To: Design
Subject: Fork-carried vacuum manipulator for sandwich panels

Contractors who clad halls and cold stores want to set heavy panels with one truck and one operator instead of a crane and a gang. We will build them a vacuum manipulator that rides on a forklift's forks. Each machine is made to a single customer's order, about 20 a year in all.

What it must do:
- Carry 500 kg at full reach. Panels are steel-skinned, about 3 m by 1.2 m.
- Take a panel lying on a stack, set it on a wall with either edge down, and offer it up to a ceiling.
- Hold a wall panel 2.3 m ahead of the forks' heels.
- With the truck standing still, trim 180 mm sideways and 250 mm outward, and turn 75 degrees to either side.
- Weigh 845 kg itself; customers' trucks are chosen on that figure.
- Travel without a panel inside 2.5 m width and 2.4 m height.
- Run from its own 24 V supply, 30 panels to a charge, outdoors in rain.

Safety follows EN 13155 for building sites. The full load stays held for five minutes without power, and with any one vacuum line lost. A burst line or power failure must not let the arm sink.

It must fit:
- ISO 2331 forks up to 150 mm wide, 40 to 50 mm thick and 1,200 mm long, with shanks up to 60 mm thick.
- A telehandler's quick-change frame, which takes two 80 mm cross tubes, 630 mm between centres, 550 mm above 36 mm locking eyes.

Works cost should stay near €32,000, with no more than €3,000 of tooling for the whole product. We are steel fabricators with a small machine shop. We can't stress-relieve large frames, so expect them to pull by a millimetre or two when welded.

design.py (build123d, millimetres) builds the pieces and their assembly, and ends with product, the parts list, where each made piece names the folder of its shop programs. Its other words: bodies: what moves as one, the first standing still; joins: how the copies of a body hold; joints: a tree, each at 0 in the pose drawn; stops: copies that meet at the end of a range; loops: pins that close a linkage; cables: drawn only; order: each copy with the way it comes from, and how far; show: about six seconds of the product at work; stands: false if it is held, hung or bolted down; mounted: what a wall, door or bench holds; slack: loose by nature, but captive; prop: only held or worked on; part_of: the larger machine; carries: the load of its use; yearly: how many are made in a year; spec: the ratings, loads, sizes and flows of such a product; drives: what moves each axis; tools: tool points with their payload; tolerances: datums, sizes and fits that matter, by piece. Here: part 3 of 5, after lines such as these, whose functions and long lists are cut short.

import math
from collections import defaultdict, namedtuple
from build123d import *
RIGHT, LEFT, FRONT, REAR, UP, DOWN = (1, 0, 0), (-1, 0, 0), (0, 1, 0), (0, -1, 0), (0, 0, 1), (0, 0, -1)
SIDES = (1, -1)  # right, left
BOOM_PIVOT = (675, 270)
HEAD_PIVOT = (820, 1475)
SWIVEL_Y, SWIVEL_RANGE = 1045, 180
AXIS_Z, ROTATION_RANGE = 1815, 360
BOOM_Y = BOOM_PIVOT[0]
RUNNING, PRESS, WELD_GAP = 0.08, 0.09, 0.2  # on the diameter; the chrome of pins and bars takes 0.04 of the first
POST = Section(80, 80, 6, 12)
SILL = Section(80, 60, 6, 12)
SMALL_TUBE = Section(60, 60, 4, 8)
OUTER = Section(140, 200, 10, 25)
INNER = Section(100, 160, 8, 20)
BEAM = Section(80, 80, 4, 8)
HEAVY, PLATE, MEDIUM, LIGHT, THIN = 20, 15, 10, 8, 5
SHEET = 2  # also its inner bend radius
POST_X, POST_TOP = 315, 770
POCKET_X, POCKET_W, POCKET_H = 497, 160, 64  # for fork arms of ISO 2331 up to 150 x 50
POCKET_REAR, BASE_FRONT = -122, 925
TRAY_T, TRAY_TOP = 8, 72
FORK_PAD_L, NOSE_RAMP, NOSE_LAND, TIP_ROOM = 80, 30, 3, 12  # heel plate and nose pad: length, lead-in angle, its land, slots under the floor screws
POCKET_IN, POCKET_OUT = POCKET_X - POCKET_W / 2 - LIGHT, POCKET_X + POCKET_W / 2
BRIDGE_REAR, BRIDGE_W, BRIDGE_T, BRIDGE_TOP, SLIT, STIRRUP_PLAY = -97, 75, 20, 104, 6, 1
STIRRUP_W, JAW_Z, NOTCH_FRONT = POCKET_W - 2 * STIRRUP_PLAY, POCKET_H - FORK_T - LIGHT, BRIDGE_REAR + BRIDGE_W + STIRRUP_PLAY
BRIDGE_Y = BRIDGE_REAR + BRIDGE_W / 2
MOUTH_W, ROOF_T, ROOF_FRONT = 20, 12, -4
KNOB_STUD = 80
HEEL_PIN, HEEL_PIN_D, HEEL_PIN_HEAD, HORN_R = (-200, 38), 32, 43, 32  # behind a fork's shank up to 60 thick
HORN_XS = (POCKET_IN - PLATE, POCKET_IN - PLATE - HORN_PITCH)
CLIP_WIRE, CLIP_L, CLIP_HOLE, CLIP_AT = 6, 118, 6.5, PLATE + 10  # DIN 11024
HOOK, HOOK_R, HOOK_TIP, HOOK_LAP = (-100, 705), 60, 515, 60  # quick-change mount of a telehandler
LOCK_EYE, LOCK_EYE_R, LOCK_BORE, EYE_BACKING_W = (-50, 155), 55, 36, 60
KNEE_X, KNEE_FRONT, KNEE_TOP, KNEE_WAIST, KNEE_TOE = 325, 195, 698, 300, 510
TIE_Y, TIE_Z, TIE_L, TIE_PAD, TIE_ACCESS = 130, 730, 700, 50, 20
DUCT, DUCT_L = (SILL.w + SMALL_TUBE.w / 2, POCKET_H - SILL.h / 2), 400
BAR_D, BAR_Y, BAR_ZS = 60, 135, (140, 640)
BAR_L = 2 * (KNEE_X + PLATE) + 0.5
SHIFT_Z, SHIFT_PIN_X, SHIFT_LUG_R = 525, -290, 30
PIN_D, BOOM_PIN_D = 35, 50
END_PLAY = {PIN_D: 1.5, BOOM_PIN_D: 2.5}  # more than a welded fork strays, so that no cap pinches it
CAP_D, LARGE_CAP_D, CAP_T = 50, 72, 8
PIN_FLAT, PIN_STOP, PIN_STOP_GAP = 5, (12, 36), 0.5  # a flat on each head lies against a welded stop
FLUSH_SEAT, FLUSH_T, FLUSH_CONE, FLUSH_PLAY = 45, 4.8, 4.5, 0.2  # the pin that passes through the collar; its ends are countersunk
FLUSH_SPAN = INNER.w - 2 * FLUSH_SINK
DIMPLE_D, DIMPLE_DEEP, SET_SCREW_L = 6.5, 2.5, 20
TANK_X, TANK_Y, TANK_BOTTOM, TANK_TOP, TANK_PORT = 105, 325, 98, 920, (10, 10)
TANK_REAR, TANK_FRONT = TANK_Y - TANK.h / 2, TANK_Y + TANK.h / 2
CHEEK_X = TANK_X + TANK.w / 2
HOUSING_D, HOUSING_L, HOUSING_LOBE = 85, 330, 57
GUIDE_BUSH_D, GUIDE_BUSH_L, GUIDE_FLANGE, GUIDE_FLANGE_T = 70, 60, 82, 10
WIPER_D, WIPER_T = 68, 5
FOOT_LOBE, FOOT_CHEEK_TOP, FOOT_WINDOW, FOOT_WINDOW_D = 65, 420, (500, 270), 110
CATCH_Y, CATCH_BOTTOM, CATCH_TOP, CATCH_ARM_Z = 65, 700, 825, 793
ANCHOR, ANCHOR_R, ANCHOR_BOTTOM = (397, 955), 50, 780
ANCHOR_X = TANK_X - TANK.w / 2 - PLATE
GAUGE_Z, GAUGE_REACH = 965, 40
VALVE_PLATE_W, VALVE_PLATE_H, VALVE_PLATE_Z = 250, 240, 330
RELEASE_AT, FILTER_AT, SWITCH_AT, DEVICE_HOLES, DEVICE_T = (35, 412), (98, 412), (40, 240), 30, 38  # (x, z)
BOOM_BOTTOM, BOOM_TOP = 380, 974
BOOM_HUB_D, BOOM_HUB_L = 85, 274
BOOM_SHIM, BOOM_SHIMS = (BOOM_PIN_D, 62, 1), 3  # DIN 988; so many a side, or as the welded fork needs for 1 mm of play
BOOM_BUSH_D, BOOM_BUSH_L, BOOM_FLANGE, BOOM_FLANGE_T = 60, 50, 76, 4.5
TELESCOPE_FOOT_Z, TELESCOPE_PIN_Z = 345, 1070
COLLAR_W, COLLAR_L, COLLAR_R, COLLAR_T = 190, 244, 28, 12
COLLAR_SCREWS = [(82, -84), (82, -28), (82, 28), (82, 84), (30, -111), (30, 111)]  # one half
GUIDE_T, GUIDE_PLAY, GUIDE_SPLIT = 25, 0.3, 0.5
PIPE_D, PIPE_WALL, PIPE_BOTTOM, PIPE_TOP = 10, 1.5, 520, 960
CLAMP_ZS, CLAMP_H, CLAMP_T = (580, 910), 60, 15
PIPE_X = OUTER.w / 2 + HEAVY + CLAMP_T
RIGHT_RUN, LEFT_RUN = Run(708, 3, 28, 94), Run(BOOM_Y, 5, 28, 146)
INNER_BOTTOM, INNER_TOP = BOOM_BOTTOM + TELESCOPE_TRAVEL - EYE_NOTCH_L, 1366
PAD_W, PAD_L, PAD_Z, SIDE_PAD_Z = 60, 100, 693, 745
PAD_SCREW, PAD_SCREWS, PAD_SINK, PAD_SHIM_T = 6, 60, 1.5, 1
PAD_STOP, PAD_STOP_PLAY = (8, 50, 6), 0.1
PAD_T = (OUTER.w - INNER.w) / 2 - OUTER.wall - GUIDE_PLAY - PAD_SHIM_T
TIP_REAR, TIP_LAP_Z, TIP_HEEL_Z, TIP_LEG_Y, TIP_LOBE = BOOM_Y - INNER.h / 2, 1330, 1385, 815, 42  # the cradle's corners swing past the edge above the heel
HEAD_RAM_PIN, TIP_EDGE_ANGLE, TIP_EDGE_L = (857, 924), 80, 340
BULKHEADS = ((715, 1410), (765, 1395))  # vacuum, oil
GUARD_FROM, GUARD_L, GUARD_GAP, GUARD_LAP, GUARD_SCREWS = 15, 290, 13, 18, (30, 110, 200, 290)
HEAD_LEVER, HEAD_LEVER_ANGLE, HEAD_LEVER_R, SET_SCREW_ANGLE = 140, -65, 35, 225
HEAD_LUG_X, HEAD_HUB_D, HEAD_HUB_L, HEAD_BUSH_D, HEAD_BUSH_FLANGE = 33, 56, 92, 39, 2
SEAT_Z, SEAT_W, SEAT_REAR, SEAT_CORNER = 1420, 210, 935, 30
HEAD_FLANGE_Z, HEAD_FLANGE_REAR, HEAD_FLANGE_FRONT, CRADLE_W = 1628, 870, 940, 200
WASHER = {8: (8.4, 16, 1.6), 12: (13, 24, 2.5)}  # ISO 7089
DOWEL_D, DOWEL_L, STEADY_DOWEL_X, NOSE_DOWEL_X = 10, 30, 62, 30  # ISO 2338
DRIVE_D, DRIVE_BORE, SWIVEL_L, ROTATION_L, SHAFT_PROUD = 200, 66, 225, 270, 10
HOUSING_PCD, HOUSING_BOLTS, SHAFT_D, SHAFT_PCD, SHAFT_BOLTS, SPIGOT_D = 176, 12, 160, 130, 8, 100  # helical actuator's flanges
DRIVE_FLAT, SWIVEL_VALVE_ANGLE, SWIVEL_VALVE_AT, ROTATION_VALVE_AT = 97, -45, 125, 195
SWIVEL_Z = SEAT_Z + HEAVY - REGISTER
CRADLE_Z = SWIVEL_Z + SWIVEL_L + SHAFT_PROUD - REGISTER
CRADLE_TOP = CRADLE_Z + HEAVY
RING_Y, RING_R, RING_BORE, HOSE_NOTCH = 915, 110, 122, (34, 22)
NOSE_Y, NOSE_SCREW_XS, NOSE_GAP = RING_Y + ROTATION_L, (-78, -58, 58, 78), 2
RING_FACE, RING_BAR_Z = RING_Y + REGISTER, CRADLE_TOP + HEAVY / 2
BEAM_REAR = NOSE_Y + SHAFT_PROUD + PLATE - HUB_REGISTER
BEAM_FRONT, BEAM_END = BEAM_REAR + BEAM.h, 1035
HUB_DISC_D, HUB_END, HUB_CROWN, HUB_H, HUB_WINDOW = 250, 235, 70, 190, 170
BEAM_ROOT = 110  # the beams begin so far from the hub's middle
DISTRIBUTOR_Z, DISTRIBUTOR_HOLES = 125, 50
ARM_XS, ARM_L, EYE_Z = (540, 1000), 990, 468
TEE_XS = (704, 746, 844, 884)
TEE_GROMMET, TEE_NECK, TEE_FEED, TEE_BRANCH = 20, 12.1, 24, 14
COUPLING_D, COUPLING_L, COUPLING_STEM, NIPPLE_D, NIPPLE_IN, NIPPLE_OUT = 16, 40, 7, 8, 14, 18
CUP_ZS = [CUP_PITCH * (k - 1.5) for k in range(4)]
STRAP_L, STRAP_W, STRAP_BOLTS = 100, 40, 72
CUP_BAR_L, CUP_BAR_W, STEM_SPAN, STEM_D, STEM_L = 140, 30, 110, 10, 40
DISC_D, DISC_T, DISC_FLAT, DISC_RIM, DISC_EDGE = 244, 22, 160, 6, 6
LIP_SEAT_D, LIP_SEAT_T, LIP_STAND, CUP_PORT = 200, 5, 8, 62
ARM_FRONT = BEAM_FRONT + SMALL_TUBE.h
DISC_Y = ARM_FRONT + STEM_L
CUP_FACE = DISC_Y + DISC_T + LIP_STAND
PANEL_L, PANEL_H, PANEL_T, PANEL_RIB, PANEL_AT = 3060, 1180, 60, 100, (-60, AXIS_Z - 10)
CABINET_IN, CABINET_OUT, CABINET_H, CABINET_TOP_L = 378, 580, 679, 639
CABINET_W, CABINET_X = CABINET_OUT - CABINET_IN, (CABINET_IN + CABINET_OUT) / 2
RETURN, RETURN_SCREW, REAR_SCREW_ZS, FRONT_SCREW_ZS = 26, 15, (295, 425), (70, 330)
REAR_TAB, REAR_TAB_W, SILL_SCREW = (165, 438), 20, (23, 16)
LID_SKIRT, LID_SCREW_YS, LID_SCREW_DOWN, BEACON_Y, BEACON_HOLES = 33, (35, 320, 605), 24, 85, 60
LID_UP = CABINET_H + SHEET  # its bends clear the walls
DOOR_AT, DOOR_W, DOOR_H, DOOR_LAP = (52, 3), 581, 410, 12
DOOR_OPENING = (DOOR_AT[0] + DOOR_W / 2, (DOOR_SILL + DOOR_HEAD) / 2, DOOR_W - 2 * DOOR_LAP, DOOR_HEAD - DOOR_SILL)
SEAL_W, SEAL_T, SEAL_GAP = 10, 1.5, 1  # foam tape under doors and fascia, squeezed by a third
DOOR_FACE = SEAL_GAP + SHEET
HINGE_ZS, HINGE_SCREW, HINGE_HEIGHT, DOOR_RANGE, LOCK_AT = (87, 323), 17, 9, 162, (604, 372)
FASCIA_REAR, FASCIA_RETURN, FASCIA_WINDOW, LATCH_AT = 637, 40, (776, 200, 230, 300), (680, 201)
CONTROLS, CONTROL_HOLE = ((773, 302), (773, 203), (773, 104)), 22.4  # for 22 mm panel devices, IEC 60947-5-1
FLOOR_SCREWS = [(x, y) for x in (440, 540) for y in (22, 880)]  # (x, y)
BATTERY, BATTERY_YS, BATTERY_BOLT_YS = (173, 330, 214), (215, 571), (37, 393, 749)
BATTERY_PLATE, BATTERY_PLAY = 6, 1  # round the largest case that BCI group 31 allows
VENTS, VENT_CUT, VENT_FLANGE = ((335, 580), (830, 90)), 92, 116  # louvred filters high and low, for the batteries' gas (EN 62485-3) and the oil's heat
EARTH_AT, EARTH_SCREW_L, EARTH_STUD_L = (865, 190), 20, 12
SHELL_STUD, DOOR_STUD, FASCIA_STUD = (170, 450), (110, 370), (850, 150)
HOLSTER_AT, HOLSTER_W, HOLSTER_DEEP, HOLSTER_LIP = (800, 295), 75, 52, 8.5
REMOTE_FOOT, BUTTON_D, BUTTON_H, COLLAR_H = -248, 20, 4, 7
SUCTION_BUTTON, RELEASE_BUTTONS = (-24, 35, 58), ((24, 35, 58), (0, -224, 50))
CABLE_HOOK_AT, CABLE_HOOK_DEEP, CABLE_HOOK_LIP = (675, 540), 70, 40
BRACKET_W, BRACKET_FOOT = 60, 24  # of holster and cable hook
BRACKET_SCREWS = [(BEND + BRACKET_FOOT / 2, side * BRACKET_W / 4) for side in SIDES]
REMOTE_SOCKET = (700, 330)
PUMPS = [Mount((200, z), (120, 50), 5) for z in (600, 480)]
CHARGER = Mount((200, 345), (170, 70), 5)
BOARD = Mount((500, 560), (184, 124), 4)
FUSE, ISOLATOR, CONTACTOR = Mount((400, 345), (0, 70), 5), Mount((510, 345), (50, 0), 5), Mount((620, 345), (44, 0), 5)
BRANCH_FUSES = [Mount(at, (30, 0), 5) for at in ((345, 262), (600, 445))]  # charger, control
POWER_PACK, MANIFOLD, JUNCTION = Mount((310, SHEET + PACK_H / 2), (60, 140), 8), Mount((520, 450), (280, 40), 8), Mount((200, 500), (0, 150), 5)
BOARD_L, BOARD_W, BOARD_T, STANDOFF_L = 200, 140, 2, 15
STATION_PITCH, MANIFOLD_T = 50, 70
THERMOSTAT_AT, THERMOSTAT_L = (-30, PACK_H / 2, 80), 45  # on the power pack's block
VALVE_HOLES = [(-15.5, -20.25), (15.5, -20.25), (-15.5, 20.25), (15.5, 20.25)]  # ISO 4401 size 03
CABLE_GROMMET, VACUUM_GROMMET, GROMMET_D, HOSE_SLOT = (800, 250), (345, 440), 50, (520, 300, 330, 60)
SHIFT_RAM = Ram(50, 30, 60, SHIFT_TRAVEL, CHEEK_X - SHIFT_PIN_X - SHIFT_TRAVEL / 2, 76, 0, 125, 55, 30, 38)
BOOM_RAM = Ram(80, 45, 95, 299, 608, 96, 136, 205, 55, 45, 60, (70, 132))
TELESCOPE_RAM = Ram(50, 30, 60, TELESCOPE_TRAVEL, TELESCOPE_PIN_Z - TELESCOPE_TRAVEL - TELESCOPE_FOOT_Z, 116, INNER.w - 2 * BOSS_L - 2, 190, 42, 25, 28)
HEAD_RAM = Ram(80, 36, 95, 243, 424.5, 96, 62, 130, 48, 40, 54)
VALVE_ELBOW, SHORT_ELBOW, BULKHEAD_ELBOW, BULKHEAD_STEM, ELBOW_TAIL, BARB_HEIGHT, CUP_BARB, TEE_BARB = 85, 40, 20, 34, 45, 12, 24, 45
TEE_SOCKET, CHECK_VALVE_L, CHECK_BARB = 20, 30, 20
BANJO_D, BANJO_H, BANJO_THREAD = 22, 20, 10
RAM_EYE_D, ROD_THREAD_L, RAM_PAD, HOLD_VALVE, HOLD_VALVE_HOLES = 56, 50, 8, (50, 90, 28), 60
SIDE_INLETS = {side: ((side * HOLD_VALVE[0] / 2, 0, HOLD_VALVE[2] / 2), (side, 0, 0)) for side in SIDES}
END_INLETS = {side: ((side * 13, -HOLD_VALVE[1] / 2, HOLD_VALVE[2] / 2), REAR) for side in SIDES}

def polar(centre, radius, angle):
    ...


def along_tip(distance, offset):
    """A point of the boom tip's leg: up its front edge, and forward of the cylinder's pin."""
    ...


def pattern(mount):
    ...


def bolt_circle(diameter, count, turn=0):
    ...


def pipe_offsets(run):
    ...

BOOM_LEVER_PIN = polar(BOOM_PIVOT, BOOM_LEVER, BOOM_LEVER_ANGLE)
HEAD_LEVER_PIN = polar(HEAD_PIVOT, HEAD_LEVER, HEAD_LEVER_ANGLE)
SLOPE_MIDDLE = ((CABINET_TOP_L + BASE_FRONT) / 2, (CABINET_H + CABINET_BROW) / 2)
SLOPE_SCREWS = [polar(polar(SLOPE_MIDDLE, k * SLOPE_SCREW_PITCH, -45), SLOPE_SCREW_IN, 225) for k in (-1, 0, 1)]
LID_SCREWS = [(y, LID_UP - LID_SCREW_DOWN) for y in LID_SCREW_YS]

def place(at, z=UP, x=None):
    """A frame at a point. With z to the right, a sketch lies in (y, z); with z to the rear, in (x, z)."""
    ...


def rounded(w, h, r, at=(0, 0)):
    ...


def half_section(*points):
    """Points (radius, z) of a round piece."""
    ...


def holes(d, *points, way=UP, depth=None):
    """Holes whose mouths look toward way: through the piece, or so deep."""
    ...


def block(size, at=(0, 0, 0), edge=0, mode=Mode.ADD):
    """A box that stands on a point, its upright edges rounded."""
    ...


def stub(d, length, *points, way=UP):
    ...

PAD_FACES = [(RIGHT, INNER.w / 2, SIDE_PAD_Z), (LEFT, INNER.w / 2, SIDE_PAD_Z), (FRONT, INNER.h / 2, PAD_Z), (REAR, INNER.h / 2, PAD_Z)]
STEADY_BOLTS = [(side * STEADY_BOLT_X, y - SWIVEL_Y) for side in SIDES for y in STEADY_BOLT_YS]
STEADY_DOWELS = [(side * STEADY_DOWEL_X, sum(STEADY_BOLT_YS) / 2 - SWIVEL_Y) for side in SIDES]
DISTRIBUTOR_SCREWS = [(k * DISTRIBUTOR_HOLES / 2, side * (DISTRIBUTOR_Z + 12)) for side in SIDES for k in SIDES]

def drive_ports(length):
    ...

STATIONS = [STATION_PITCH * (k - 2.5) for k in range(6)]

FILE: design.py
def make_seal(opening):
    """Tape stuck on below z = 0, round an opening."""
    wide, high = opening[2] + 2, opening[3] + 2
    with BuildPart() as seal:
        extrude(rounded(wide + 2 * SEAL_W, high + 2 * SEAL_W, 7 + SEAL_W), -SEAL_T)
        extrude(rounded(wide, high, 7), -SEAL_T, mode=Mode.SUBTRACT)
    return seal.part


def make_vent():
    frame, clear = VENT_CUT - 0.4, VENT_CUT - 3.4
    with BuildPart() as vent:
        block((VENT_FLANGE, VENT_FLANGE, 8), edge=6)
        block((frame, frame, 14), (0, 0, -14), edge=2)
        block((clear, clear, 22), (0, 0, -14), mode=Mode.SUBTRACT)
        with BuildSketch(Plane.YZ):
            with GridLocations(11, 0, 7, 1):
                Polygon((-7, 8), (5, 0), (7, 0), (-5, 8), align=None)
        extrude(amount=clear / 2, both=True)
        with BuildSketch(Plane.XZ):
            Polygon((frame / 2, -SHEET), (frame / 2, -8), (frame / 2 + 0.7, -SHEET), align=None)
            mirror(about=Plane.YZ)
        extrude(amount=10, both=True)
    return vent.part


def make_edge_trim():
    wide, high = HOSE_SLOT[2:]
    with BuildPart() as trim:
        block((wide + 3, high + 3, SHEET + 6), (0, 0, -SHEET - 3), edge=26.5)
        block((wide + 4, high + 4, SHEET), (0, 0, -SHEET), mode=Mode.SUBTRACT)
        block((wide, high, SHEET), (0, 0, -SHEET), edge=25)
        block((wide - 8, high - 8, SHEET + 6), (0, 0, -SHEET - 3), edge=21, mode=Mode.SUBTRACT)
    return trim.part


def make_remote():
    """Twelve motion buttons and one for suction; the shoulder of its head lies on y = 0.

    The two release buttons are sunk in collars at its two ends, 260 mm apart, so that they take both hands and no flat bump reaches either.
    """
    with BuildPart() as remote:
        block((72, 2 - REMOTE_FOOT, 46), (0, (2 + REMOTE_FOOT) / 2, 4), edge=10)
        block((90, 70, 54), (0, 35, 4), edge=6)
        stub(BUTTON_D + 10, COLLAR_H, *RELEASE_BUTTONS)
        holes(BUTTON_D + 4, *[(x, y, z + COLLAR_H) for x, y, z in RELEASE_BUTTONS], depth=COLLAR_H)
        stub(BUTTON_D, BUTTON_H, SUCTION_BUTTON, *RELEASE_BUTTONS, *[(side * 15, -50 - 27 * row, 50) for side in SIDES for row in range(6)])
    return remote.part


def make_stop_button():
    with BuildPart() as button:
        revolve(half_section((0, 0), (14, 0), (14, 14), (20, 14), (20, 24), (15, 28), (0, 29)))
    return button.part


# ---------------------------------------------------------------- Where the copies stand

PLACES, FRAMES, BODIES = defaultdict(list), {}, defaultdict(list)


def fit(body, piece, *frames):
    """Sets copies of a piece on a body and gives their names."""
    names = [f"{piece}-{len(PLACES[piece]) + k + 1}" for k in range(len(frames))]
    PLACES[piece] += frames
    FRAMES.update(zip(names, frames))
    BODIES[body] += names
    return names


def on(copies, points, way=UP, x=None):
    """Frames at points of each of these copies."""
    return [FRAMES[copy] * place(point, way, x) for copy in copies for point in points]


def plates(x, thickness, at=(0, 0)):
    """A right and a left plate, their inner faces x from the middle."""
    return place((x, *at), RIGHT), place((-x - thickness, *at), RIGHT)


def outward(x, at):
    return [place((side * x, *at), (side, 0, 0)) for side in SIDES]


def capped(body, cap, frames):
    caps = fit(body, cap, *frames)
    return caps, fit(body, "Cap screw", *on(caps, [(0, 0, CAP_T)]))


Pivot = namedtuple("Pivot", "pin cap screw stop")


def pivot(body, piece, span, at, way=RIGHT, cap="Pin cap", flat_way=UP, stop="Pin stop"):
    pin = fit(body, piece, place(at, way, flat_way) * Pos(0, 0, -span / 2))
    d, head = (BOOM_PIN_D, LARGE_CAP_D) if cap == "Large cap" else (PIN_D, CAP_D)
    stops = fit(body, stop, *on(pin, [(head / 2 - PIN_FLAT + PIN_STOP_GAP + PIN_STOP[0] / 2, 0, -LIGHT)]))
    return Pivot(pin, *capped(body, cap, on(pin, [(0, 0, span + END_PLAY[d])])), stops)


def washered(body, screw, d, frames):
    washers = fit(body, f"{screw.split()[0]} washer", *frames)
    return washers, fit(body, screw, *on(washers, [(0, 0, WASHER[d][2])]))


Holding = namedtuple("Holding", "valve screws plugs")


def holding_valve(body, frame, *plugged):
    valve = fit(body, "Holding valve", frame)
    screws = fit(body, "Holding valve screw", *on(valve, [(0, side * HOLD_VALVE_HOLES / 2, HOLD_VALVE[2] - 6.5) for side in SIDES]))
    return Holding(valve, screws, fit(body, "Port plug", *[frame * place(*mouth) for mouth in plugged]))


Cyl = namedtuple("Cyl", "barrel rod holding axis")


def cylinder(name, ram, bodies, foot, tip, x, ports=LEFT):
    axis = (Vector(*tip) - Vector(*foot)).normalized()
    barrel, rod = fit(bodies[0], f"{name} barrel", place(foot, axis, x)), fit(bodies[1], f"{name} rod", place(tip, axis, x))
    holding = holding_valve(bodies[0], *on(barrel, [(0, ram.tube / 2 + RAM_PAD, ram.valve)], FRONT, ports), *SIDE_INLETS.values())
    return Cyl(barrel, rod, holding, tuple(axis))


# Base
POST_IN, POST_OUT = POST_X - POST.w / 2, POST_X + POST.w / 2
MOUTH_X = (POCKET_IN + POCKET_OUT) / 2
sill, toe_sill = [fit("base", "Sill", place((-POCKET_IN, y, POCKET_H - SILL.h / 2), RIGHT)) for y in (SILL.w / 2, KNEE_TOE - SILL.w / 2)]
duct = fit("base", "Cable duct", place((-DUCT_L / 2, *DUCT), RIGHT))
inner_walls = fit("base", "Pocket inner wall", *plates(POCKET_IN, LIGHT))
outer_walls = fit("base", "Pocket outer wall", *plates(POCKET_OUT, LIGHT))
floors = fit("base", "Pocket floor", *[Pos(side * POCKET_X, (POCKET_REAR + BASE_FRONT) / 2, 0) for side in SIDES])
heel_plates = fit("base", "Heel plate", *[Pos(side * POCKET_X, NOTCH_FRONT + FORK_PAD_L / 2, THIN) for side in SIDES])
nose_pads = fit("base", "Nose pad", *[place((side * POCKET_X, BASE_FRONT - FORK_PAD_L / 2, POCKET_H), DOWN, LEFT) for side in SIDES])
trays = fit("base", "Tray", Pos(CABINET_X, 0, POCKET_H), place((-CABINET_X, 0, TRAY_TOP), DOWN, LEFT))
roofs = fit("base", "Clamp roof", Pos(POCKET_X, 0, POCKET_H), place((-POCKET_X, 0, POCKET_H + ROOF_T), DOWN, LEFT))
jaws = fit("base", "Clamp jaw", *[Pos(side * POCKET_X, BRIDGE_Y, JAW_Z) for side in SIDES])
clamp_cheeks = fit("base", "Clamp cheek", *[jaw * cheek for jaw in PLACES["Clamp jaw"] for cheek in plates(STIRRUP_W / 2, LIGHT, (0, (BRIDGE_TOP - JAW_Z) / 2))])
bridges = fit("base", "Clamp bridge", *on(jaws, [(0, 0, BRIDGE_TOP - BRIDGE_T - JAW_Z)]))
horns, inner_horns = [fit("base", "Heel horn", *plates(x, PLATE, HEEL_PIN)) for x in HORN_XS]
HEEL_BODIES = dict(zip(SIDES, ("right heel pin", "left heel pin")))
heel_pins = [fit(body, "Heel pin", place((side * HORN_XS[1], *HEEL_PIN), (side, 0, 0)))[0] for side, body in HEEL_BODIES.items()]
heel_clips = [fit(body, "Heel clip", place((side * (HORN_XS[1] + CLIP_AT), *HEEL_PIN), RIGHT))[0] for side, body in HEEL_BODIES.items()]
mouth_bars = fit("base", "Mouth bar", *[Pos(side * MOUTH_X, POCKET_REAR + MOUTH_W / 2, POCKET_H) for side in SIDES])
posts = fit("base", "Post", *[Pos(side * POST_X, POST.h / 2, POCKET_H) for side in SIDES])
knees = fit("base", "Knee plate", *plates(KNEE_X, PLATE, (BAR_Y, BAR_ZS[0])))
outer_hooks = fit("base", "Outer hook plate", *plates(POST_OUT, HEAVY, HOOK))
inner_hooks = fit("base", "Inner hook plate", *plates(POST_IN - HEAVY, HEAVY, HOOK))
hook_tubes = fit("base", "Hook tube", *outward(POST_X, HOOK))
lock_eyes = fit("base", "Lock eye", *plates(POST_OUT, HEAVY, LOCK_EYE))
eye_backings = fit("base", "Eye backing", *[place((side * (POST_OUT - EYE_BACKING_W / 2), 0, LOCK_EYE[1]), REAR) for side in SIDES])
tie_pads = fit("base", "Tie pad", *[place((side * POST_X, POST.h, TIE_Z), FRONT) for side in SIDES])
shift_lugs = fit("base", "Shift lug", *[Pos(SHIFT_PIN_X, BAR_Y, SHIFT_Z + z) for z in (INNER.w / 2 - MEDIUM, -INNER.w / 2)])
post_plugs = fit("base", "Post plug", *on(posts, [(0, 0, POST_TOP - POCKET_H)]))
knobs = fit("base", "Fork clamp knob", *[Pos(side * POCKET_X, BRIDGE_Y, POCKET_H + ROOF_T + KNOB_STUD) for side in SIDES])
knob_studs = fit("base", "Fork clamp stud", *PLACES["Fork clamp knob"])
tie_beam = fit("base", "Tie beam", place((0, TIE_Y, TIE_Z), RIGHT))
tie_plugs = fit("base", "Small plug", *outward(TIE_L / 2, (TIE_Y, TIE_Z)))
tie_bolts = fit("base", "Tie bolt", *[place((side * POST_X, TIE_Y - SMALL_TUBE.w / 2 + SMALL_TUBE.wall, TIE_Z), FRONT) for side in SIDES])
bars = fit("base", "Guide bar", *[place((0, BAR_Y, z), RIGHT) for z in BAR_ZS])
bar_caps, bar_screws = capped("base", "Large cap", [frame for z in BAR_ZS for frame in outward(BAR_L / 2, (BAR_Y, z))])

shift_pivot = pivot("base", "Short pin", INNER.w, (SHIFT_PIN_X, BAR_Y, SHIFT_Z), DOWN, flat_way=LEFT)
shift_ram = cylinder("Shift", SHIFT_RAM, ("base", "carriage"), (SHIFT_PIN_X, BAR_Y, SHIFT_Z), (CHEEK_X, BAR_Y, SHIFT_Z), DOWN)

# Carriage
valve_plate = fit("carriage", "Valve plate", place((0, TANK_REAR, VALVE_PLATE_Z), REAR))
tanks = fit("carriage", "Reservoir", *[Pos(side * TANK_X, TANK_Y, TANK_BOTTOM) for side in SIDES])
tank_tops, tank_bottoms = [fit("carriage", "Reservoir cap", *[place((side * TANK_X, TANK_Y, middle - side * LIGHT / 2), (0, 0, side), (side, 0, 0)) for side in SIDES])
                           for middle in (TANK_TOP + LIGHT / 2, TANK_BOTTOM - LIGHT / 2)]
anchor_lugs = fit("carriage", "Anchor lug", *plates(ANCHOR_X, PLATE, ANCHOR))
foot_cheeks = fit("carriage", "Foot cheek", *plates(CHEEK_X, PLATE, BOOM_PIVOT))
upper_cheeks = [name for piece, frame in zip(("Drive cheek", "Upper cheek"), plates(CHEEK_X, PLATE, (BAR_Y, BAR_ZS[1]))) for name in fit("carriage", piece, frame)]
housings = fit("carriage", "Bush housing", *[place((0, BAR_Y, z), RIGHT, REAR) for z in BAR_ZS])
housing_nipples = fit("carriage", "Grease nipple", *on(housings, [(HOUSING_D / 2, 0, 0)], RIGHT))
cheek_grommets = fit("carriage", "Cheek grommet", *outward(CHEEK_X + PLATE, FOOT_WINDOW))
catch_arms = fit("carriage", "Catch arm", *[place((side * TANK_X, TANK_REAR, CATCH_ARM_Z), REAR) for side in SIDES])
catch_stubs = fit("carriage", "Catch stub", *[Pos(side * TANK_X, CATCH_Y, CATCH_BOTTOM) for side in SIDES])
catch_gussets = fit("carriage", "Catch gusset", *plates(TANK_X - MEDIUM / 2, MEDIUM, (TANK_REAR, CATCH_ARM_Z + SMALL_TUBE.h / 2)))
catch_plugs = fit("carriage", "Small plug", *on(catch_stubs, [(0, 0, CATCH_TOP - CATCH_BOTTOM)]))
guide_bushes = fit("carriage", "Guide bush", *[frame for z in BAR_ZS for frame in outward(HOUSING_L / 2, (BAR_Y, z))])
wipers = fit("carriage", "Wiper", *on(guide_bushes, [(0, 0, GUIDE_FLANGE_T - WIPER_T)]))
rod_washer = fit("carriage", "Rod washer", *on(shift_ram.rod, [(0, 0, HEAVY)]))
rod_nut = fit("carriage", "Rod nut", *on(rod_washer, [(0, 0, 3)]))
release_valves, filters, switches = [fit("carriage", piece, *[place((side * x, TANK_REAR - LIGHT, z), REAR) for side in SIDES])
                                     for piece, (x, z) in (("Release valve", RELEASE_AT), ("Vacuum filter", FILTER_AT), ("Vacuum switch", SWITCH_AT))]
device_screws = fit("carriage", "Device screw", *on(release_valves + filters + switches, [(side * DEVICE_HOLES / 2, 0, DEVICE_T) for side in SIDES]))
PORT_X, PORT_Y = TANK_X + TANK_PORT[0], TANK_Y + TANK_PORT[1]
tank_tees = fit("carriage", "Hose tee", *[place((side * PORT_X, PORT_Y, TANK_BOTTOM - LIGHT), DOWN, FRONT) for side in SIDES])
check_valves = fit("carriage", "Check valve", *on(tank_tees, [(TEE_SOCKET, 0, BARB_HEIGHT)], RIGHT, FRONT))
gauge_tees = fit("carriage", "Gauge tee", *[place((side * PORT_X, PORT_Y, TANK_TOP + LIGHT), UP, FRONT) for side in SIDES])
GAUGES = [place((side * PORT_X, PORT_Y + way * GAUGE_REACH, GAUGE_Z), (0, way, 0), (-way, 0, 0)) for side in SIDES for way in SIDES]
gauges = list(zip(*[fit("carriage", f"Gauge {part}", *GAUGES) for part in ("case", "dial", "pointer")]))
boom_pivot = pivot("carriage", "Boom pin", 2 * (CHEEK_X + PLATE), (0, *BOOM_PIVOT), cap="Large cap")
anchor_pivot = pivot("carriage", "Fork pin", INNER.w + 2 * PLATE, (0, *ANCHOR))
boom_ram = cylinder("Boom", BOOM_RAM, ("boom barrel", "boom rod"), (0, *ANCHOR), (0, *BOOM_LEVER_PIN), LEFT, RIGHT)
barrel_pipe = fit("boom barrel", "Boom barrel pipe", *on(boom_ram.barrel, [(0, BOOM_RAM.tube / 2 + RAM_PAD, 0)], FRONT, RIGHT))
banjo_bolts = fit("boom barrel", "Banjo bolt", *on(barrel_pipe, [(0, -z, BANJO_H) for z in BOOM_RAM.banjos]))

# Outer boom
COLLAR_TOP = BOOM_TOP + COLLAR_T
outer_boom = fit("boom", "Outer boom", Pos(0, BOOM_Y, BOOM_BOTTOM))
foot_plates = fit("boom", "Foot plate", *plates(OUTER.w / 2, PLATE, BOOM_PIVOT))
boom_hub = fit("boom", "Boom hub", place((0, *BOOM_PIVOT), RIGHT))
collar = fit("boom", "Collar", Pos(0, BOOM_Y, BOOM_TOP))
boom_bushes = fit("boom", "Boom bush", *outward(BOOM_HUB_L / 2, BOOM_PIVOT))
boom_shims = [fit("boom", "Boom shim", *on(boom_bushes, [(0, 0, BOOM_FLANGE_T + k * BOOM_SHIM[2])])) for k in range(BOOM_SHIMS)]
boom_nipples = fit("boom", "Grease nipple", *on(boom_hub, [(BOOM_HUB_D / 2, 0, 0)], RIGHT), *[place((0, BOOM_Y + side * OUTER.h / 2, PAD_Z), (0, side, 0)) for side in SIDES])
guides = fit("boom", "Guide half", *[place((0, BOOM_Y, COLLAR_TOP), UP, (side, 0, 0)) for side in SIDES])
keepers = fit("boom", "Keeper half", *on(guides, [(0, 0, GUIDE_T)]))
collar_bolts = fit("boom", "Collar bolt", *on(keepers, [(*point, THIN) for point in COLLAR_SCREWS]))
lever_pivot = pivot("boom", "Long pin", OUTER.w + 2 * PLATE, (0, *BOOM_LEVER_PIN))
foot_pivot = pivot("boom", "Long pin", OUTER.w + 2 * PLATE, (0, BOOM_Y, TELESCOPE_FOOT_Z))
telescope_ram = cylinder("Telescope", TELESCOPE_RAM, ("boom", "inner boom"), (0, BOOM_Y, TELESCOPE_FOOT_Z), (0, BOOM_Y, TELESCOPE_PIN_Z), RIGHT)
Pipework = namedtuple("Pipework", "pads inner pipes outer bolts tops bottoms")


def pipework(side, hand, run):
    pads = fit("boom", f"{hand} clamp pad", *[place((side * OUTER.w / 2, run.y, z), (side, 0, 0)) for z in CLAMP_ZS])
    inner = fit("boom", f"{hand} clamp half", *on(pads, [(0, 0, HEAVY)]))
    pipes = fit("boom", "Pipe", *[Pos(side * PIPE_X, run.y + y, PIPE_BOTTOM) for y in pipe_offsets(run)])
    outer = fit("boom", f"{hand} clamp half", *on(inner, [(0, 0, 2 * CLAMP_T)], DOWN))
    bolts = fit("boom", "Clamp bolt", *on(inner, [(k * run.screws / 2, 0, 2 * CLAMP_T) for k in SIDES]))
    tops = fit("boom", "Pipe union", *on(pipes, [(0, 0, PIPE_TOP - PIPE_BOTTOM)]))
    return Pipework(pads, inner, pipes, outer, bolts, tops, fit("boom", "Pipe union", *on(pipes, [(0, 0, 0)], DOWN)))


right_pipes, left_pipes = pipework(1, "Right", RIGHT_RUN), pipework(-1, "Left", LEFT_RUN)

# Inner boom
TIP_OUT = INNER.w / 2 + PLATE
inner_boom = fit("inner boom", "Inner boom", Pos(0, BOOM_Y, INNER_BOTTOM))
boom_cap = fit("inner boom", "Boom cap", Pos(0, BOOM_Y, INNER_TOP))
tip_cheeks = [name for hand, frame in zip(("Right", "Left"), plates(INNER.w / 2, PLATE, HEAD_PIVOT)) for name in fit("inner boom", f"{hand} tip cheek", frame)]
shims = fit("inner boom", "Pad shim", *[place(Vector(0, BOOM_Y, z) + Vector(way) * distance, way, UP) for way, distance, z in PAD_FACES])
pad_stops = fit("inner boom", "Pad stop", *on(shims, [(side * ((PAD_L + PAD_STOP[0]) / 2 + PAD_STOP_PLAY), 0, 0) for side in SIDES]))
pads = fit("inner boom", "Wear pad", *on(shims, [(0, 0, PAD_SHIM_T)]))
pad_screws = fit("inner boom", "Pad screw", *on(pads, [(side * PAD_SCREWS / 2, 0, PAD_T - PAD_SINK) for side in SIDES]))
bosses = fit("inner boom", "Pin boss", *outward(INNER.w / 2, (BOOM_Y, TELESCOPE_PIN_Z)))
flush_pin = fit("inner boom", "Flush pin", place((FLUSH_SPAN / 2, BOOM_Y, TELESCOPE_PIN_Z), LEFT))
flush_cap = fit("inner boom", "Flush cap", *on(flush_pin, [(0, 0, FLUSH_SPAN + FLUSH_PLAY)]))
telescope_pivot = Pivot(flush_pin, flush_cap, fit("inner boom", "Flush screw", *on(flush_cap, [(0, 0, FLUSH_T)])), [])
head_pivot = pivot("inner boom", "Fork pin", 2 * TIP_OUT, (0, *HEAD_PIVOT), flat_way=DOWN, stop="Tip pin stop")
head_ram_pivot = pivot("inner boom", "Fork pin", 2 * TIP_OUT, (0, *HEAD_RAM_PIN), stop="Tip pin stop")
guard = fit("inner boom", "Guard", place((0, *along_tip(0, TIP_LOBE + GUARD_GAP)), (0, *polar((0, 0), 1, TIP_EDGE_ANGLE - 90)), LEFT))
guard_screws = fit("inner boom", "Guard screw", *[frame for up in GUARD_SCREWS for frame in outward(TIP_OUT + SHEET, along_tip(up, TIP_LOBE - GUARD_LAP / 2))])
bulkheads = fit("inner boom", "Bulkhead elbow", *[place((side * TIP_OUT, *point), (side, 0, 0), tail) for side in SIDES for point, tail in zip(BULKHEADS, (UP, FRONT if side > 0 else (0, -3, -2)))])
bulkhead_nuts = fit("inner boom", "Bulkhead nut", *on(bulkheads, [(0, 0, -PLATE)], DOWN))
hose_elbows = fit("inner boom", "Hose elbow", *[place((side * (TIP_OUT - BULKHEAD_STEM), *point), (-side, 0, 0), UP) for side in SIDES for point in BULKHEADS])
head_ram = cylinder("Head", HEAD_RAM, ("head barrel", "head rod"), (0, *HEAD_RAM_PIN), (0, *HEAD_LEVER_PIN), RIGHT)

# Head
head_lugs = fit("head", "Head lug", *plates(HEAD_LUG_X, PLATE, HEAD_PIVOT))
head_hub = fit("head", "Head hub", place((0, *HEAD_PIVOT), RIGHT))
seat = fit("head", "Drive seat", Pos(0, SWIVEL_Y, SEAT_Z))
head_flange = fit("head", "Head flange", Pos(0, SWIVEL_Y, HEAD_FLANGE_Z))
head_bushes = fit("head", "Head bush", *outward(HEAD_HUB_L / 2, HEAD_PIVOT))
head_shims = fit("head", "Head shim", *on(head_bushes, [(0, 0, HEAD_BUSH_FLANGE)]))
lever_pin = fit("head", "Lever pin", place((0, *HEAD_LEVER_PIN), RIGHT, (0, *polar((0, 0), 1, SET_SCREW_ANGLE))))
set_screws = fit("head", "Set screw", *on(lever_pin, [((PIN_D - RUNNING) / 2 - DIMPLE_DEEP - 0.3 + SET_SCREW_L, 0, side * (HEAD_LUG_X + PLATE / 2)) for side in SIDES], RIGHT))
SWIVEL = Pos(0, SWIVEL_Y, SWIVEL_Z) * Rot(0, 0, SWIVEL_VALVE_ANGLE)
swivel_drive = fit("head", "Swivel housing", SWIVEL) + fit("cradle", "Swivel shaft", SWIVEL)
seat_bolts = fit("head", "Drive bolt", *on(seat, bolt_circle(HOUSING_PCD, HOUSING_BOLTS), DOWN))
steady = fit("head", "Steady ring", *on(head_flange, [(0, 0, HEAVY)]))
steady_washers, steady_bolts = washered("head", "Steady bolt", 12, on(head_flange, STEADY_BOLTS, DOWN))
steady_dowels = fit("head", "Dowel", *on(steady, [(*point, PLATE - DOWEL_L) for point in STEADY_DOWELS]))
swivel_holding = holding_valve("head", SWIVEL * place((DRIVE_FLAT, 0, SWIVEL_VALVE_AT), RIGHT, FRONT), SIDE_INLETS[-1], END_INLETS[1])
swivel_elbow = fit("head", "Short elbow", *on(swivel_holding.valve, [SIDE_INLETS[1][0]], RIGHT, REAR))  # stays 20 mm inside the circle that the upended beam sweeps
swivel_plugs = fit("head", "Port plug", *[SWIVEL * frame for frame in drive_ports(SWIVEL_L)])

# Cradle
cradle_base = fit("cradle", "Cradle base", Pos(0, SWIVEL_Y, CRADLE_Z))
rear_ring = fit("cradle", "Rear ring", place((0, RING_FACE, AXIS_Z), REAR))
cradle_gussets = fit("cradle", "Cradle gusset", *plates(CRADLE_W / 2 - MEDIUM, MEDIUM, (RING_FACE, CRADLE_TOP)))
ring_bar = fit("cradle", "Ring bar", place((0, NOSE_Y - PLATE, RING_BAR_Z), REAR))
cradle_bolts = fit("cradle", "Drive bolt", *on(cradle_base, [(*point, HEAVY) for point in bolt_circle(SHAFT_PCD, SHAFT_BOLTS)]))
ROTATION = place((0, RING_Y, AXIS_Z), FRONT, UP)
rotation_drive = fit("cradle", "Rotation housing", ROTATION) + fit("frame", "Rotation shaft", ROTATION)
ring_bolts = fit("cradle", "Drive bolt", *on(rear_ring, [(*point, HEAVY) for point in bolt_circle(HOUSING_PCD, HOUSING_BOLTS)]))
front_ring = fit("cradle", "Front ring", place((0, NOSE_Y, AXIS_Z), REAR))
nose_washers, nose_screws = washered("cradle", "Ring screw", 8, on(ring_bar, [(x, 0, -PLATE) for x in NOSE_SCREW_XS], DOWN))
nose_dowels = fit("cradle", "Dowel", *on(ring_bar, [(side * NOSE_DOWEL_X, 0, DOWEL_L - PLATE) for side in SIDES], DOWN))
rotation_holding = holding_valve("cradle", ROTATION * place((DRIVE_FLAT, 0, ROTATION_VALVE_AT), RIGHT, REAR), *END_INLETS.values())
rotation_elbows = fit("cradle", "Valve elbow", *[place((side * HOLD_VALVE[0] / 2, RING_Y + ROTATION_VALVE_AT, AXIS_Z + DRIVE_FLAT + HOLD_VALVE[2] / 2), (side, 0, 0), DOWN) for side in SIDES])
rotation_plugs = fit("cradle", "Port plug", *[ROTATION * frame for frame in drive_ports(ROTATION_L)])

# Suction frame
BEAM_Y, ARM_Y = BEAM_REAR + BEAM.h / 2, BEAM_FRONT + SMALL_TUBE.h / 2
ARMS = [side * x for side in SIDES for x in ARM_XS]
hub_rear = fit("frame", "Hub rear plate", place((0, BEAM_REAR, AXIS_Z), FRONT))
hub_disc = fit("frame", "Hub disc", place((0, BEAM_REAR, AXIS_Z), REAR))
hub_rims = fit("frame", "Hub rim", *[place((0, BEAM_Y + (LIGHT - THIN) / 2, AXIS_Z + side * (HUB_H - THIN)), (0, 0, side)) for side in SIDES])
hub_front = fit("frame", "Hub front plate", place((0, BEAM_FRONT, AXIS_Z), REAR))
beams = fit("frame", "Beam", *outward(BEAM_ROOT, (BEAM_Y, AXIS_Z)))
arms = fit("frame", "Arm", *[Pos(x, ARM_Y, AXIS_Z) for x in ARMS])
beam_plugs = fit("frame", "Beam plug", *outward(BEAM_END, (BEAM_Y, AXIS_Z)))
arm_plugs = fit("frame", "Small plug", *[place((x, ARM_Y, AXIS_Z + side * ARM_L / 2), (0, 0, side)) for x in ARMS for side in SIDES])
eye_bolts = fit("frame", "Eye bolt", *on(arms[1::2], [(0, -SMALL_TUBE.h / 2, side * EYE_Z) for side in SIDES], REAR))
eye_nuts = fit("frame", "Eye nut", *on(eye_bolts, [(0, 0, -SMALL_TUBE.wall)], DOWN))
beam_tees = fit("frame", "Beam tee", *[place((side * x, BEAM_FRONT, AXIS_Z), FRONT, UP) for side in SIDES for x in TEE_XS])
tee_grommets = fit("frame", "Tee grommet", *PLACES["Beam tee"])
couplings = fit("frame", "Cup coupling", *[FRAMES[tee] * place((up * TEE_BRANCH, 0, BARB_HEIGHT), (up, 0, 0)) for tee in beam_tees for up in SIDES])
cup_nipples = fit("frame", "Coupling nipple", *on(couplings, [(0, 0, COUPLING_L)]))
distributors = fit("frame", "Distributor", *[place((0, BEAM_REAR + LIGHT, AXIS_Z + side * DISTRIBUTOR_Z), FRONT, (-side, 0, 0)) for side in SIDES])
distributor_screws = fit("frame", "Distributor screw", *on(hub_rear, [(*point, LIGHT + 30) for point in DISTRIBUTOR_SCREWS]))
hub_bolts = fit("frame", "Drive bolt", *on(hub_rear, [(*point, LIGHT) for point in bolt_circle(SHAFT_PCD, SHAFT_BOLTS)]))
Cup = namedtuple("Cup", "x z disc lip elbow springs bar stems strap bolts")


def cup(x, z):
    """The port lies toward the beam, and its elbow points to the gap between two arms."""
    toward_tees = math.copysign(1, math.copysign(sum(ARM_XS) / 2, x) - x)
    stems = [(side * STEM_SPAN / 2, 0, 0) for side in SIDES]
    disc = fit("frame", "Cup disc", place((x, DISC_Y, AXIS_Z + z), REAR, LEFT if z > 0 else RIGHT))
    lip = fit("frame", "Cup lip", *on(disc, [(0, 0, LIP_SEAT_T - DISC_T)]))
    elbow = fit("frame", "Cup elbow", place((x, DISC_Y, AXIS_Z + z - math.copysign(CUP_PORT, z)), REAR, (toward_tees, 0, 0)))
    bar = fit("frame", "Cup bar", place((x, ARM_FRONT, AXIS_Z + z), FRONT))
    strap = fit("frame", "Strap", place((x, BEAM_FRONT, AXIS_Z + z), REAR))
    bolts = fit("frame", "Strap bolt", *on(strap, [(side * STRAP_BOLTS / 2, 0, LIGHT) for side in SIDES]))
    return Cup(x, z, disc, lip, elbow, fit("frame", "Cup spring", *on(disc, stems)), bar, fit("frame", "Cup stem", *on(disc, stems)), strap, bolts)


cups = [cup(x, z) for x in ARMS for z in CUP_ZS]
panel = fit("frame", "Sandwich panel", place((PANEL_AT[0], CUP_FACE, PANEL_AT[1]), FRONT))

# Cabinets
WALL_X, LID_Z = CABINET_IN + SHEET, TRAY_TOP + LID_UP


def wall(side, x, point, facing=1):
    """A frame on a cabinet's side wall; it faces outward, or with -1 toward the machine's middle."""
    return place((side * x, point[0], TRAY_TOP + point[1]), (side * facing, 0, 0), (0, side * facing, 0))


def mounted(side, piece, *mounts):
    units = fit("base", piece, *[wall(side, WALL_X, mount.at) for mount in mounts])
    screw = {5: "Unit screw", 8: "Pack screw"}[mounts[0].thread]
    return units, fit("base", screw, *[wall(side, CABINET_IN, point, -1) for mount in mounts for point in pattern(mount)])


def panel_devices(piece, *frames, body="base"):
    devices = fit(body, piece, *frames)
    return devices, fit(body, "Panel nut", *on(devices, [(0, 0, -SHEET)], DOWN))


def quarter_turn(piece, side, point, tongue_way, bodies=("base", "base")):
    frame = place((side * (CABINET_OUT + DOOR_FACE), point[0], TRAY_TOP + point[1]), (side, 0, 0), tongue_way)
    return *panel_devices(piece, frame, body=bodies[0]), fit(bodies[1], "Lock tongue", frame)


Cabinet = namedtuple("Cabinet", "back shell door seal hinges hinge_screws lock slope lid beacon beacon_screws floor_screws shell_screws slope_screws lid_screws grommet")


def cabinet(side, hand, colour, floor_screw, floor_t):
    def screws(*frames):
        return fit("base", "Cabinet screw", *frames)

    leaf, latch = f"{hand.lower()} door", f"{hand.lower()} latch"
    back = fit("base", f"{hand} back", place((side * WALL_X, 0, TRAY_TOP), RIGHT))
    shell = fit("base", f"{hand} shell", place((side * (CABINET_OUT - SHEET), 0, TRAY_TOP), RIGHT))
    door = fit(leaf, "Door", place((side * (CABINET_OUT + SEAL_GAP + SHEET / 2) - SHEET / 2, DOOR_AT[0], TRAY_TOP + DOOR_AT[1]), RIGHT))
    seal = fit(leaf, "Door seal", wall(side, CABINET_OUT + SEAL_GAP, DOOR_OPENING[:2]))
    knuckles = [place((side * CABINET_OUT, DOOR_AT[0] - SHEET, TRAY_TOP + z), (side, 0, 0)) for z in HINGE_ZS]
    hinges = list(zip(fit("base", "Hinge frame leaf", *knuckles), fit(leaf, "Hinge door leaf", *knuckles)))
    hinge_screws = screws(*[frame * Pos(-HINGE_SCREW, 0, 6) for frame in knuckles]) + fit(leaf, "Cabinet screw", *[frame * Pos(HINGE_SCREW + SHEET, 0, 6 + DOOR_FACE) for frame in knuckles])
    slope = fit("base", "Slope", place((side * CABINET_X, SLOPE_MIDDLE[0], TRAY_TOP + SLOPE_MIDDLE[1]), (0, 1, 1)))
    lid = fit("base", "Lid", Pos(side * CABINET_X, 0, LID_Z))
    top = on(lid, [(0, BEACON_Y, SHEET)])
    beacon = fit("base", f"{colour} beacon base", *top) + fit("base", f"{colour} beacon lens", *top)
    return_x = side * (CABINET_IN + RETURN_SCREW)
    return Cabinet(
        back, shell, door, seal, hinges, hinge_screws, quarter_turn("Lock", side, LOCK_AT, FRONT, (leaf, latch)), slope, lid, beacon,
        fit("base", "Beacon screw", *on(lid, [(0, BEACON_Y + k * BEACON_HOLES / 2, 0) for k in SIDES], DOWN)),
        fit("base", floor_screw, *[Pos(side * x, y, TRAY_TOP + floor_t) for x, y in FLOOR_SCREWS]),
        screws(wall(side, CABINET_OUT, SILL_SCREW), *[place((return_x, 0, TRAY_TOP + z), REAR) for z in REAR_SCREW_ZS],
               *[place((return_x, BASE_FRONT, TRAY_TOP + z), FRONT) for z in FRONT_SCREW_ZS]),
        screws(*[wall(side, x, point, facing) for x, facing in ((CABINET_OUT, 1), (CABINET_IN, -1)) for point in SLOPE_SCREWS]),
        screws(*[wall(side, CABINET_OUT + SHEET, point) for point in LID_SCREWS], *[wall(side, CABINET_IN - SHEET, point, -1) for point in LID_SCREWS[1:]],
               *on(lid, [(0, -SHEET, -LID_SCREW_DOWN)], REAR)),
        fit("base", "Grommet", wall(side, WALL_X, CABLE_GROMMET)))


right, left = cabinet(1, "Right", "Green", "Frame screw", SHEET + BATTERY_PLATE), cabinet(-1, "Left", "Red", "Floor screw", SHEET)
vacuum_pumps, pump_screws = mounted(1, "Vacuum pump", *PUMPS)
charger, charger_screws = mounted(1, "Charger", CHARGER)
fuse, fuse_screws = mounted(1, "Main fuse", FUSE)
branch_fuses, branch_screws = mounted(1, "Branch fuse", *BRANCH_FUSES)
right_vents, left_vents = [fit("base", "Vent", *[wall(side, CABINET_IN, at, -1) for at in VENTS]) for side in SIDES]
Earth = namedtuple("Earth", "stud washer nuts")


def earth_point(body, stud, frame):
    """A toothed washer and a lock nut on the stud; the leads' ring lugs go between them"""
    return Earth(stud, fit(body, "Earth washer", frame), fit(body, "Earth nut", frame * Pos(0, 0, 1)))


def welded_earth(body, x, point):
    frame = wall(1, x, point, -1)
    return earth_point(body, fit(body, "Earth stud", frame), frame * Pos(0, 0, 1))


earth_screw = fit("base", "Earth screw", wall(1, CABINET_IN, EARTH_AT, -1))
earth_foot = fit("base", "Earth washer", wall(1, WALL_X, EARTH_AT)) + fit("base", "Stud nut", wall(1, WALL_X + 1, EARTH_AT))
main_earth = earth_point("base", earth_screw, *on(earth_foot[1:], [(0, 0, 4.7)]))
shell_earth, fascia_earth = welded_earth("base", CABINET_OUT - SHEET, SHELL_STUD), welded_earth("base", CABINET_OUT + SEAL_GAP, FASCIA_STUD)
door_earth = welded_earth("right door", CABINET_OUT + SEAL_GAP, DOOR_STUD)
isolator, isolator_screws = mounted(1, "Isolator", ISOLATOR)
contactor, contactor_screws = mounted(1, "Contactor", CONTACTOR)
vacuum_grommet = fit("base", "Grommet", wall(1, WALL_X, VACUUM_GROMMET))
standoffs = fit("base", "Standoff", *[wall(1, WALL_X, point) for point in pattern(BOARD)])
standoff_screws = fit("base", "Board screw", *on(standoffs, [(0, 0, -SHEET)], DOWN))
board = fit("base", "Control board", wall(1, WALL_X + STANDOFF_L, BOARD.at))
board_screws = fit("base", "Board screw", *on(standoffs, [(0, 0, STANDOFF_L + BOARD_T)]))
BATTERY_TOP = TRAY_TOP + SHEET + BATTERY[2]
batteries = fit("base", "Battery", *[Pos(CABINET_X, y, TRAY_TOP + SHEET) for y in BATTERY_YS])
battery_frame = fit("base", "Battery frame", Pos(CABINET_X, 0, TRAY_TOP + SHEET))
battery_bar = fit("base", "Battery bar", Pos(CABINET_X, 0, BATTERY_TOP))
battery_bolts = fit("base", "Battery bolt", *on(battery_bar, [(0, y, BATTERY_PLATE) for y in BATTERY_BOLT_YS]))
fascia = fit("base", "Fascia", wall(1, CABINET_OUT + SEAL_GAP, (0, 0)))
fascia_seal = fit("base", "Fascia seal", *on(fascia, [FASCIA_WINDOW[:2]]))
fascia_screws = fit("base", "Cabinet screw", *on(fascia, [(BASE_FRONT + SHEET, z, -FASCIA_RETURN / 2) for z in FRONT_SCREW_ZS], RIGHT))
fascia_latch = quarter_turn("Fascia lock", 1, LATCH_AT, REAR)
controls = [panel_devices(piece, wall(1, CABINET_OUT + DOOR_FACE, point)) for piece, point in zip(("Key switch", "Charging socket", "Charge meter"), CONTROLS)]
power_pack, pack_screws = mounted(-1, "Power pack", POWER_PACK)
thermostat = fit("base", "Thermostat", *on(power_pack, [THERMOSTAT_AT], FRONT))
power_pack += fit("base", "Oil tank", *PLACES["Power pack"])
manifold, manifold_screws = mounted(-1, "Manifold", MANIFOLD)
junction, junction_screws = mounted(-1, "Junction box", JUNCTION)
oil_valves = fit("base", "Oil valve", *on(manifold, [(x, 0, MANIFOLD_T) for x in STATIONS]))
oil_valve_screws = fit("base", "Oil valve screw", *on(oil_valves, [(*point, 22) for point in VALVE_HOLES]))
edge_trim = fit("base", "Edge trim", wall(-1, WALL_X, HOSE_SLOT[:2]))
remote_socket = panel_devices("Remote socket", wall(-1, CABINET_OUT, REMOTE_SOCKET))
HOLSTER = wall(-1, CABINET_OUT, HOLSTER_AT)
holster = fit("base", "Holster", *[HOLSTER * place((side * HOLSTER_W / 2, 0, 0), UP, (side, 0, 0)) for side in SIDES])
cable_hook = fit("base", "Cable hook", wall(-1, CABINET_OUT, CABLE_HOOK_AT) * Rot(0, 0, -90))
holster_screws = fit("base", "Cabinet screw", *on(holster + cable_hook, [(*point, SHEET) for point in BRACKET_SCREWS]))
remote = fit("base", "Remote", HOLSTER * Pos(0, BRACKET_W / 2, 0))
remote += fit("base", "Stop button", *on(remote, [(0, 70, 29)], FRONT))


# ---------------------------------------------------------------- Joins and order of assembly


def pairs(kind, firsts, seconds):
    """Joins two lists copy by copy; a list of one is joined to each of the other."""
    count = max(len(firsts), len(seconds))
    return [[firsts[k % len(firsts)], seconds[k % len(seconds)], kind] for k in range(count)]

def doubled(copies):
    return [copy for copy in copies for _ in SIDES]


# All seams are MAG welds; the earth studs are stud-welded. Machine screws are set with medium threadlocker, and G1/4 stems with thread sealant.
# The strap bolts get 10 N m, which holds nearly five times a cup's load with one circuit lost.
WELDS = [
    (duct, sill), (inner_walls, sill), (inner_walls, toe_sill), (knees, toe_sill), (heel_plates, floors), (floors, inner_walls), (floors, outer_walls), (trays, outer_walls), (trays, inner_walls),
    (nose_pads, trays), (nose_pads, inner_walls), (nose_pads, outer_walls), (roofs, trays), (roofs, mouth_bars), (roofs, inner_walls), (roofs, outer_walls),
    (horns + inner_horns, sill), (horns, inner_walls), (clamp_cheeks, doubled(jaws)), (clamp_cheeks, doubled(bridges)),
    (mouth_bars, inner_walls), (mouth_bars, outer_walls), (posts, sill), (posts, trays), (knees, posts), (knees, trays), (outer_hooks, posts), (inner_hooks, posts),
    (hook_tubes, outer_hooks), (hook_tubes, inner_hooks), (lock_eyes, posts), (eye_backings, posts), (eye_backings, lock_eyes), (tie_pads, posts), (shift_lugs, knees[1:]),
    (tanks, valve_plate), (tank_tops, tanks), (tank_bottoms, tanks), (anchor_lugs, tanks), (foot_cheeks, tanks), (upper_cheeks, tanks), (foot_cheeks, housings[:1]),
    (upper_cheeks, housings[1:]), (catch_arms, tanks), (catch_stubs, catch_arms), (catch_gussets, catch_arms), (catch_gussets, tanks),
    (foot_plates, outer_boom), (foot_plates, boom_hub), (collar, outer_boom), (right_pipes.pads + left_pipes.pads, outer_boom),
    (boom_cap, inner_boom), (tip_cheeks, inner_boom), (head_lugs, head_hub), (head_lugs, seat), (head_lugs, head_flange),
    (rear_ring, cradle_base), (cradle_gussets, cradle_base), (cradle_gussets, rear_ring), (ring_bar, cradle_base),
    (hub_disc, hub_rear), (hub_rims, hub_rear), (hub_rims, hub_front), (beams, hub_rear), (beams, hub_front), (doubled(beams), hub_rims), (arms, doubled(beams)),
    (bosses + pad_stops, inner_boom), (shift_pivot.stop, shift_lugs[:1]), (boom_pivot.stop, foot_cheeks[1:]), (anchor_pivot.stop, anchor_lugs[1:]),
    (lever_pivot.stop + foot_pivot.stop, foot_plates[1:]), (head_pivot.stop + head_ram_pivot.stop, tip_cheeks[1:]),
    (shell_earth.stud, right.shell), (door_earth.stud, right.door), (fascia_earth.stud, fascia),
]
PRESS_FITS = [
    (post_plugs, posts), (tie_plugs, tie_beam), (catch_plugs, catch_stubs), (beam_plugs, beams), (arm_plugs, doubled(arms)),
    (guide_bushes, doubled(housings)), (wipers, guide_bushes), (boom_bushes, boom_hub), (head_bushes, head_hub), (beam_tees, tee_grommets),
    (steady_dowels, head_flange), (nose_dowels, ring_bar),
]
joins = [join for a, b in WELDS for join in pairs("weld", a, b)] + [join for a, b in PRESS_FITS for join in pairs("press", a, b)]
joins += [join for c in cups for join in pairs("glue", c.lip, c.disc)]
joins += pairs("snap", right.grommet + vacuum_grommet + right_vents, right.back) + pairs("snap", left.grommet + edge_trim + left_vents, left.back)
joins += pairs("snap", cheek_grommets, foot_cheeks) + pairs("snap", tee_grommets, doubled(doubled(beams)))
joins += pairs("glue", right.seal + left.seal + fascia_seal, right.door + left.door + fascia) + pairs("clamp", heel_clips, heel_pins)
joins += pairs("rests", knob_studs, roofs)  # without a fork, a stirrup hangs by its stud
joins += pairs("press", power_pack[1:], power_pack[:1])  # the tank comes held by its maker's band clamp
joins += [[pointer, dial, "press"] for _, dial, pointer in gauges]  # each pointer turns on its movement
joins += pairs("rests", remote[:1], holster)
for run in (right_pipes, left_pipes):  # a union's nut drives a cutting ring into the pipe, and can be undone
    joins += pairs("crimp", run.tops + run.bottoms, run.pipes) + [join for half in run.outer for join in pairs("clamp", run.pipes, [half])]


def put(copies, way=None, travel=0):
    return [{"put": list(copies), **({"from": [round(v, 6) for v in way], "travel": travel} if way else {})}]


def axial(copies, travel, sign=1):
    """Steps that bring each copy in along its own axis; those that come the same way share a step."""
    ways = defaultdict(list)
    for copy in copies:
        ways[tuple(round(sign * v, 6) for v in Plane(FRAMES[copy]).z_dir)].append(copy)
    return [step for way, some in ways.items() for step in put(some, way, travel)]


def from_sides(pair, travel, sign=1):
    return [step for side, copy in zip(SIDES, pair) for step in put([copy], (sign * side, 0, 0), travel)]


def group(name, *steps):
    return [{"group": name, "steps": [step for some in steps for step in some]}]


def pinned(pivot, span):
    return axial(pivot.pin, span + 10, -1) + axial(pivot.cap, 20) + axial(pivot.screw, 35)


def valved(holding, *elbows):
    """The valve's spare mouths are plugged on the bench, and an elbow that couldn't turn in place is screwed in there."""
    name = holding.valve[0].lower()
    return group(name, put(holding.valve), axial([*holding.plugs, *elbows], 15)) + put([f"@{name}"], Plane(FRAMES[holding.valve[0]]).z_dir, 30) + axial(holding.screws, 40)


def ram_group(name, ram, *steps):
    return group(name, put([*ram.barrel, *ram.rod]), *steps, valved(ram.holding))


def checked(tee, valve):
    """A reservoir's tee gets its check valve in the vice."""
    return group(tee.lower(), put([tee]), axial([valve], 15)) + put([f"@{tee.lower()}"], DOWN, 15)


def piped(run, way):
    """Each pipe gets its unions in the vice, where a spanner has room; for service the clamps are opened."""
    lines = [step for pipe, top, bottom in zip(run.pipes, run.tops, run.bottoms) for step in group(pipe.lower(), put([pipe]), axial([top, bottom], 20))]
    return put(run.inner, way, 30) + lines + [step for pipe in run.pipes for step in put([f"@{pipe.lower()}"], way, 30)] + put(run.outer, way, 30) + axial(run.bolts, 55)


def earthed(point):
    return axial(point.washer, 20) + axial(point.nuts, 20)


def sealed(name, sheet, seal, earth):
    """A door or the fascia, with its earth stud and its tape."""
    stud = axial(earth.stud, 15) + earthed(earth) if earth else []
    return group(name, put(sheet), stud, axial(seal, 10, -1))


def locked(lock, nut, *tongue):
    return axial(lock, 60) + axial(nut, 60) + [step for some in tongue for step in axial(some, 20, -1)]


def closed(cabinet, hand, way, earths, *fittings):
    """Door, shell, slope and lid of a cabinet."""
    on_shell, on_door = earths or (None, None)
    return (group(f"{hand} shell", put(cabinet.shell), axial(on_shell.stud, 15) + earthed(on_shell) if on_shell else [],
                  sealed(f"{hand} door leaf", cabinet.door, cabinet.seal, on_door), put([f"@{hand} door leaf"], way, 20), *[put(leaves, way, 20) for leaves in cabinet.hinges],
                  axial(cabinet.hinge_screws, 20), locked(*cabinet.lock), *fittings)
            + put([f"@{hand} shell"], way, 260) + axial(cabinet.shell_screws, 20) + axial(cabinet.slope, 60) + axial(cabinet.slope_screws, 20)
            + group(f"{hand} lid", put(cabinet.lid), put(cabinet.beacon, UP, 20), axial(cabinet.beacon_screws, 40))
            + put([f"@{hand} lid"], UP, 60) + axial(cabinet.lid_screws, 20))
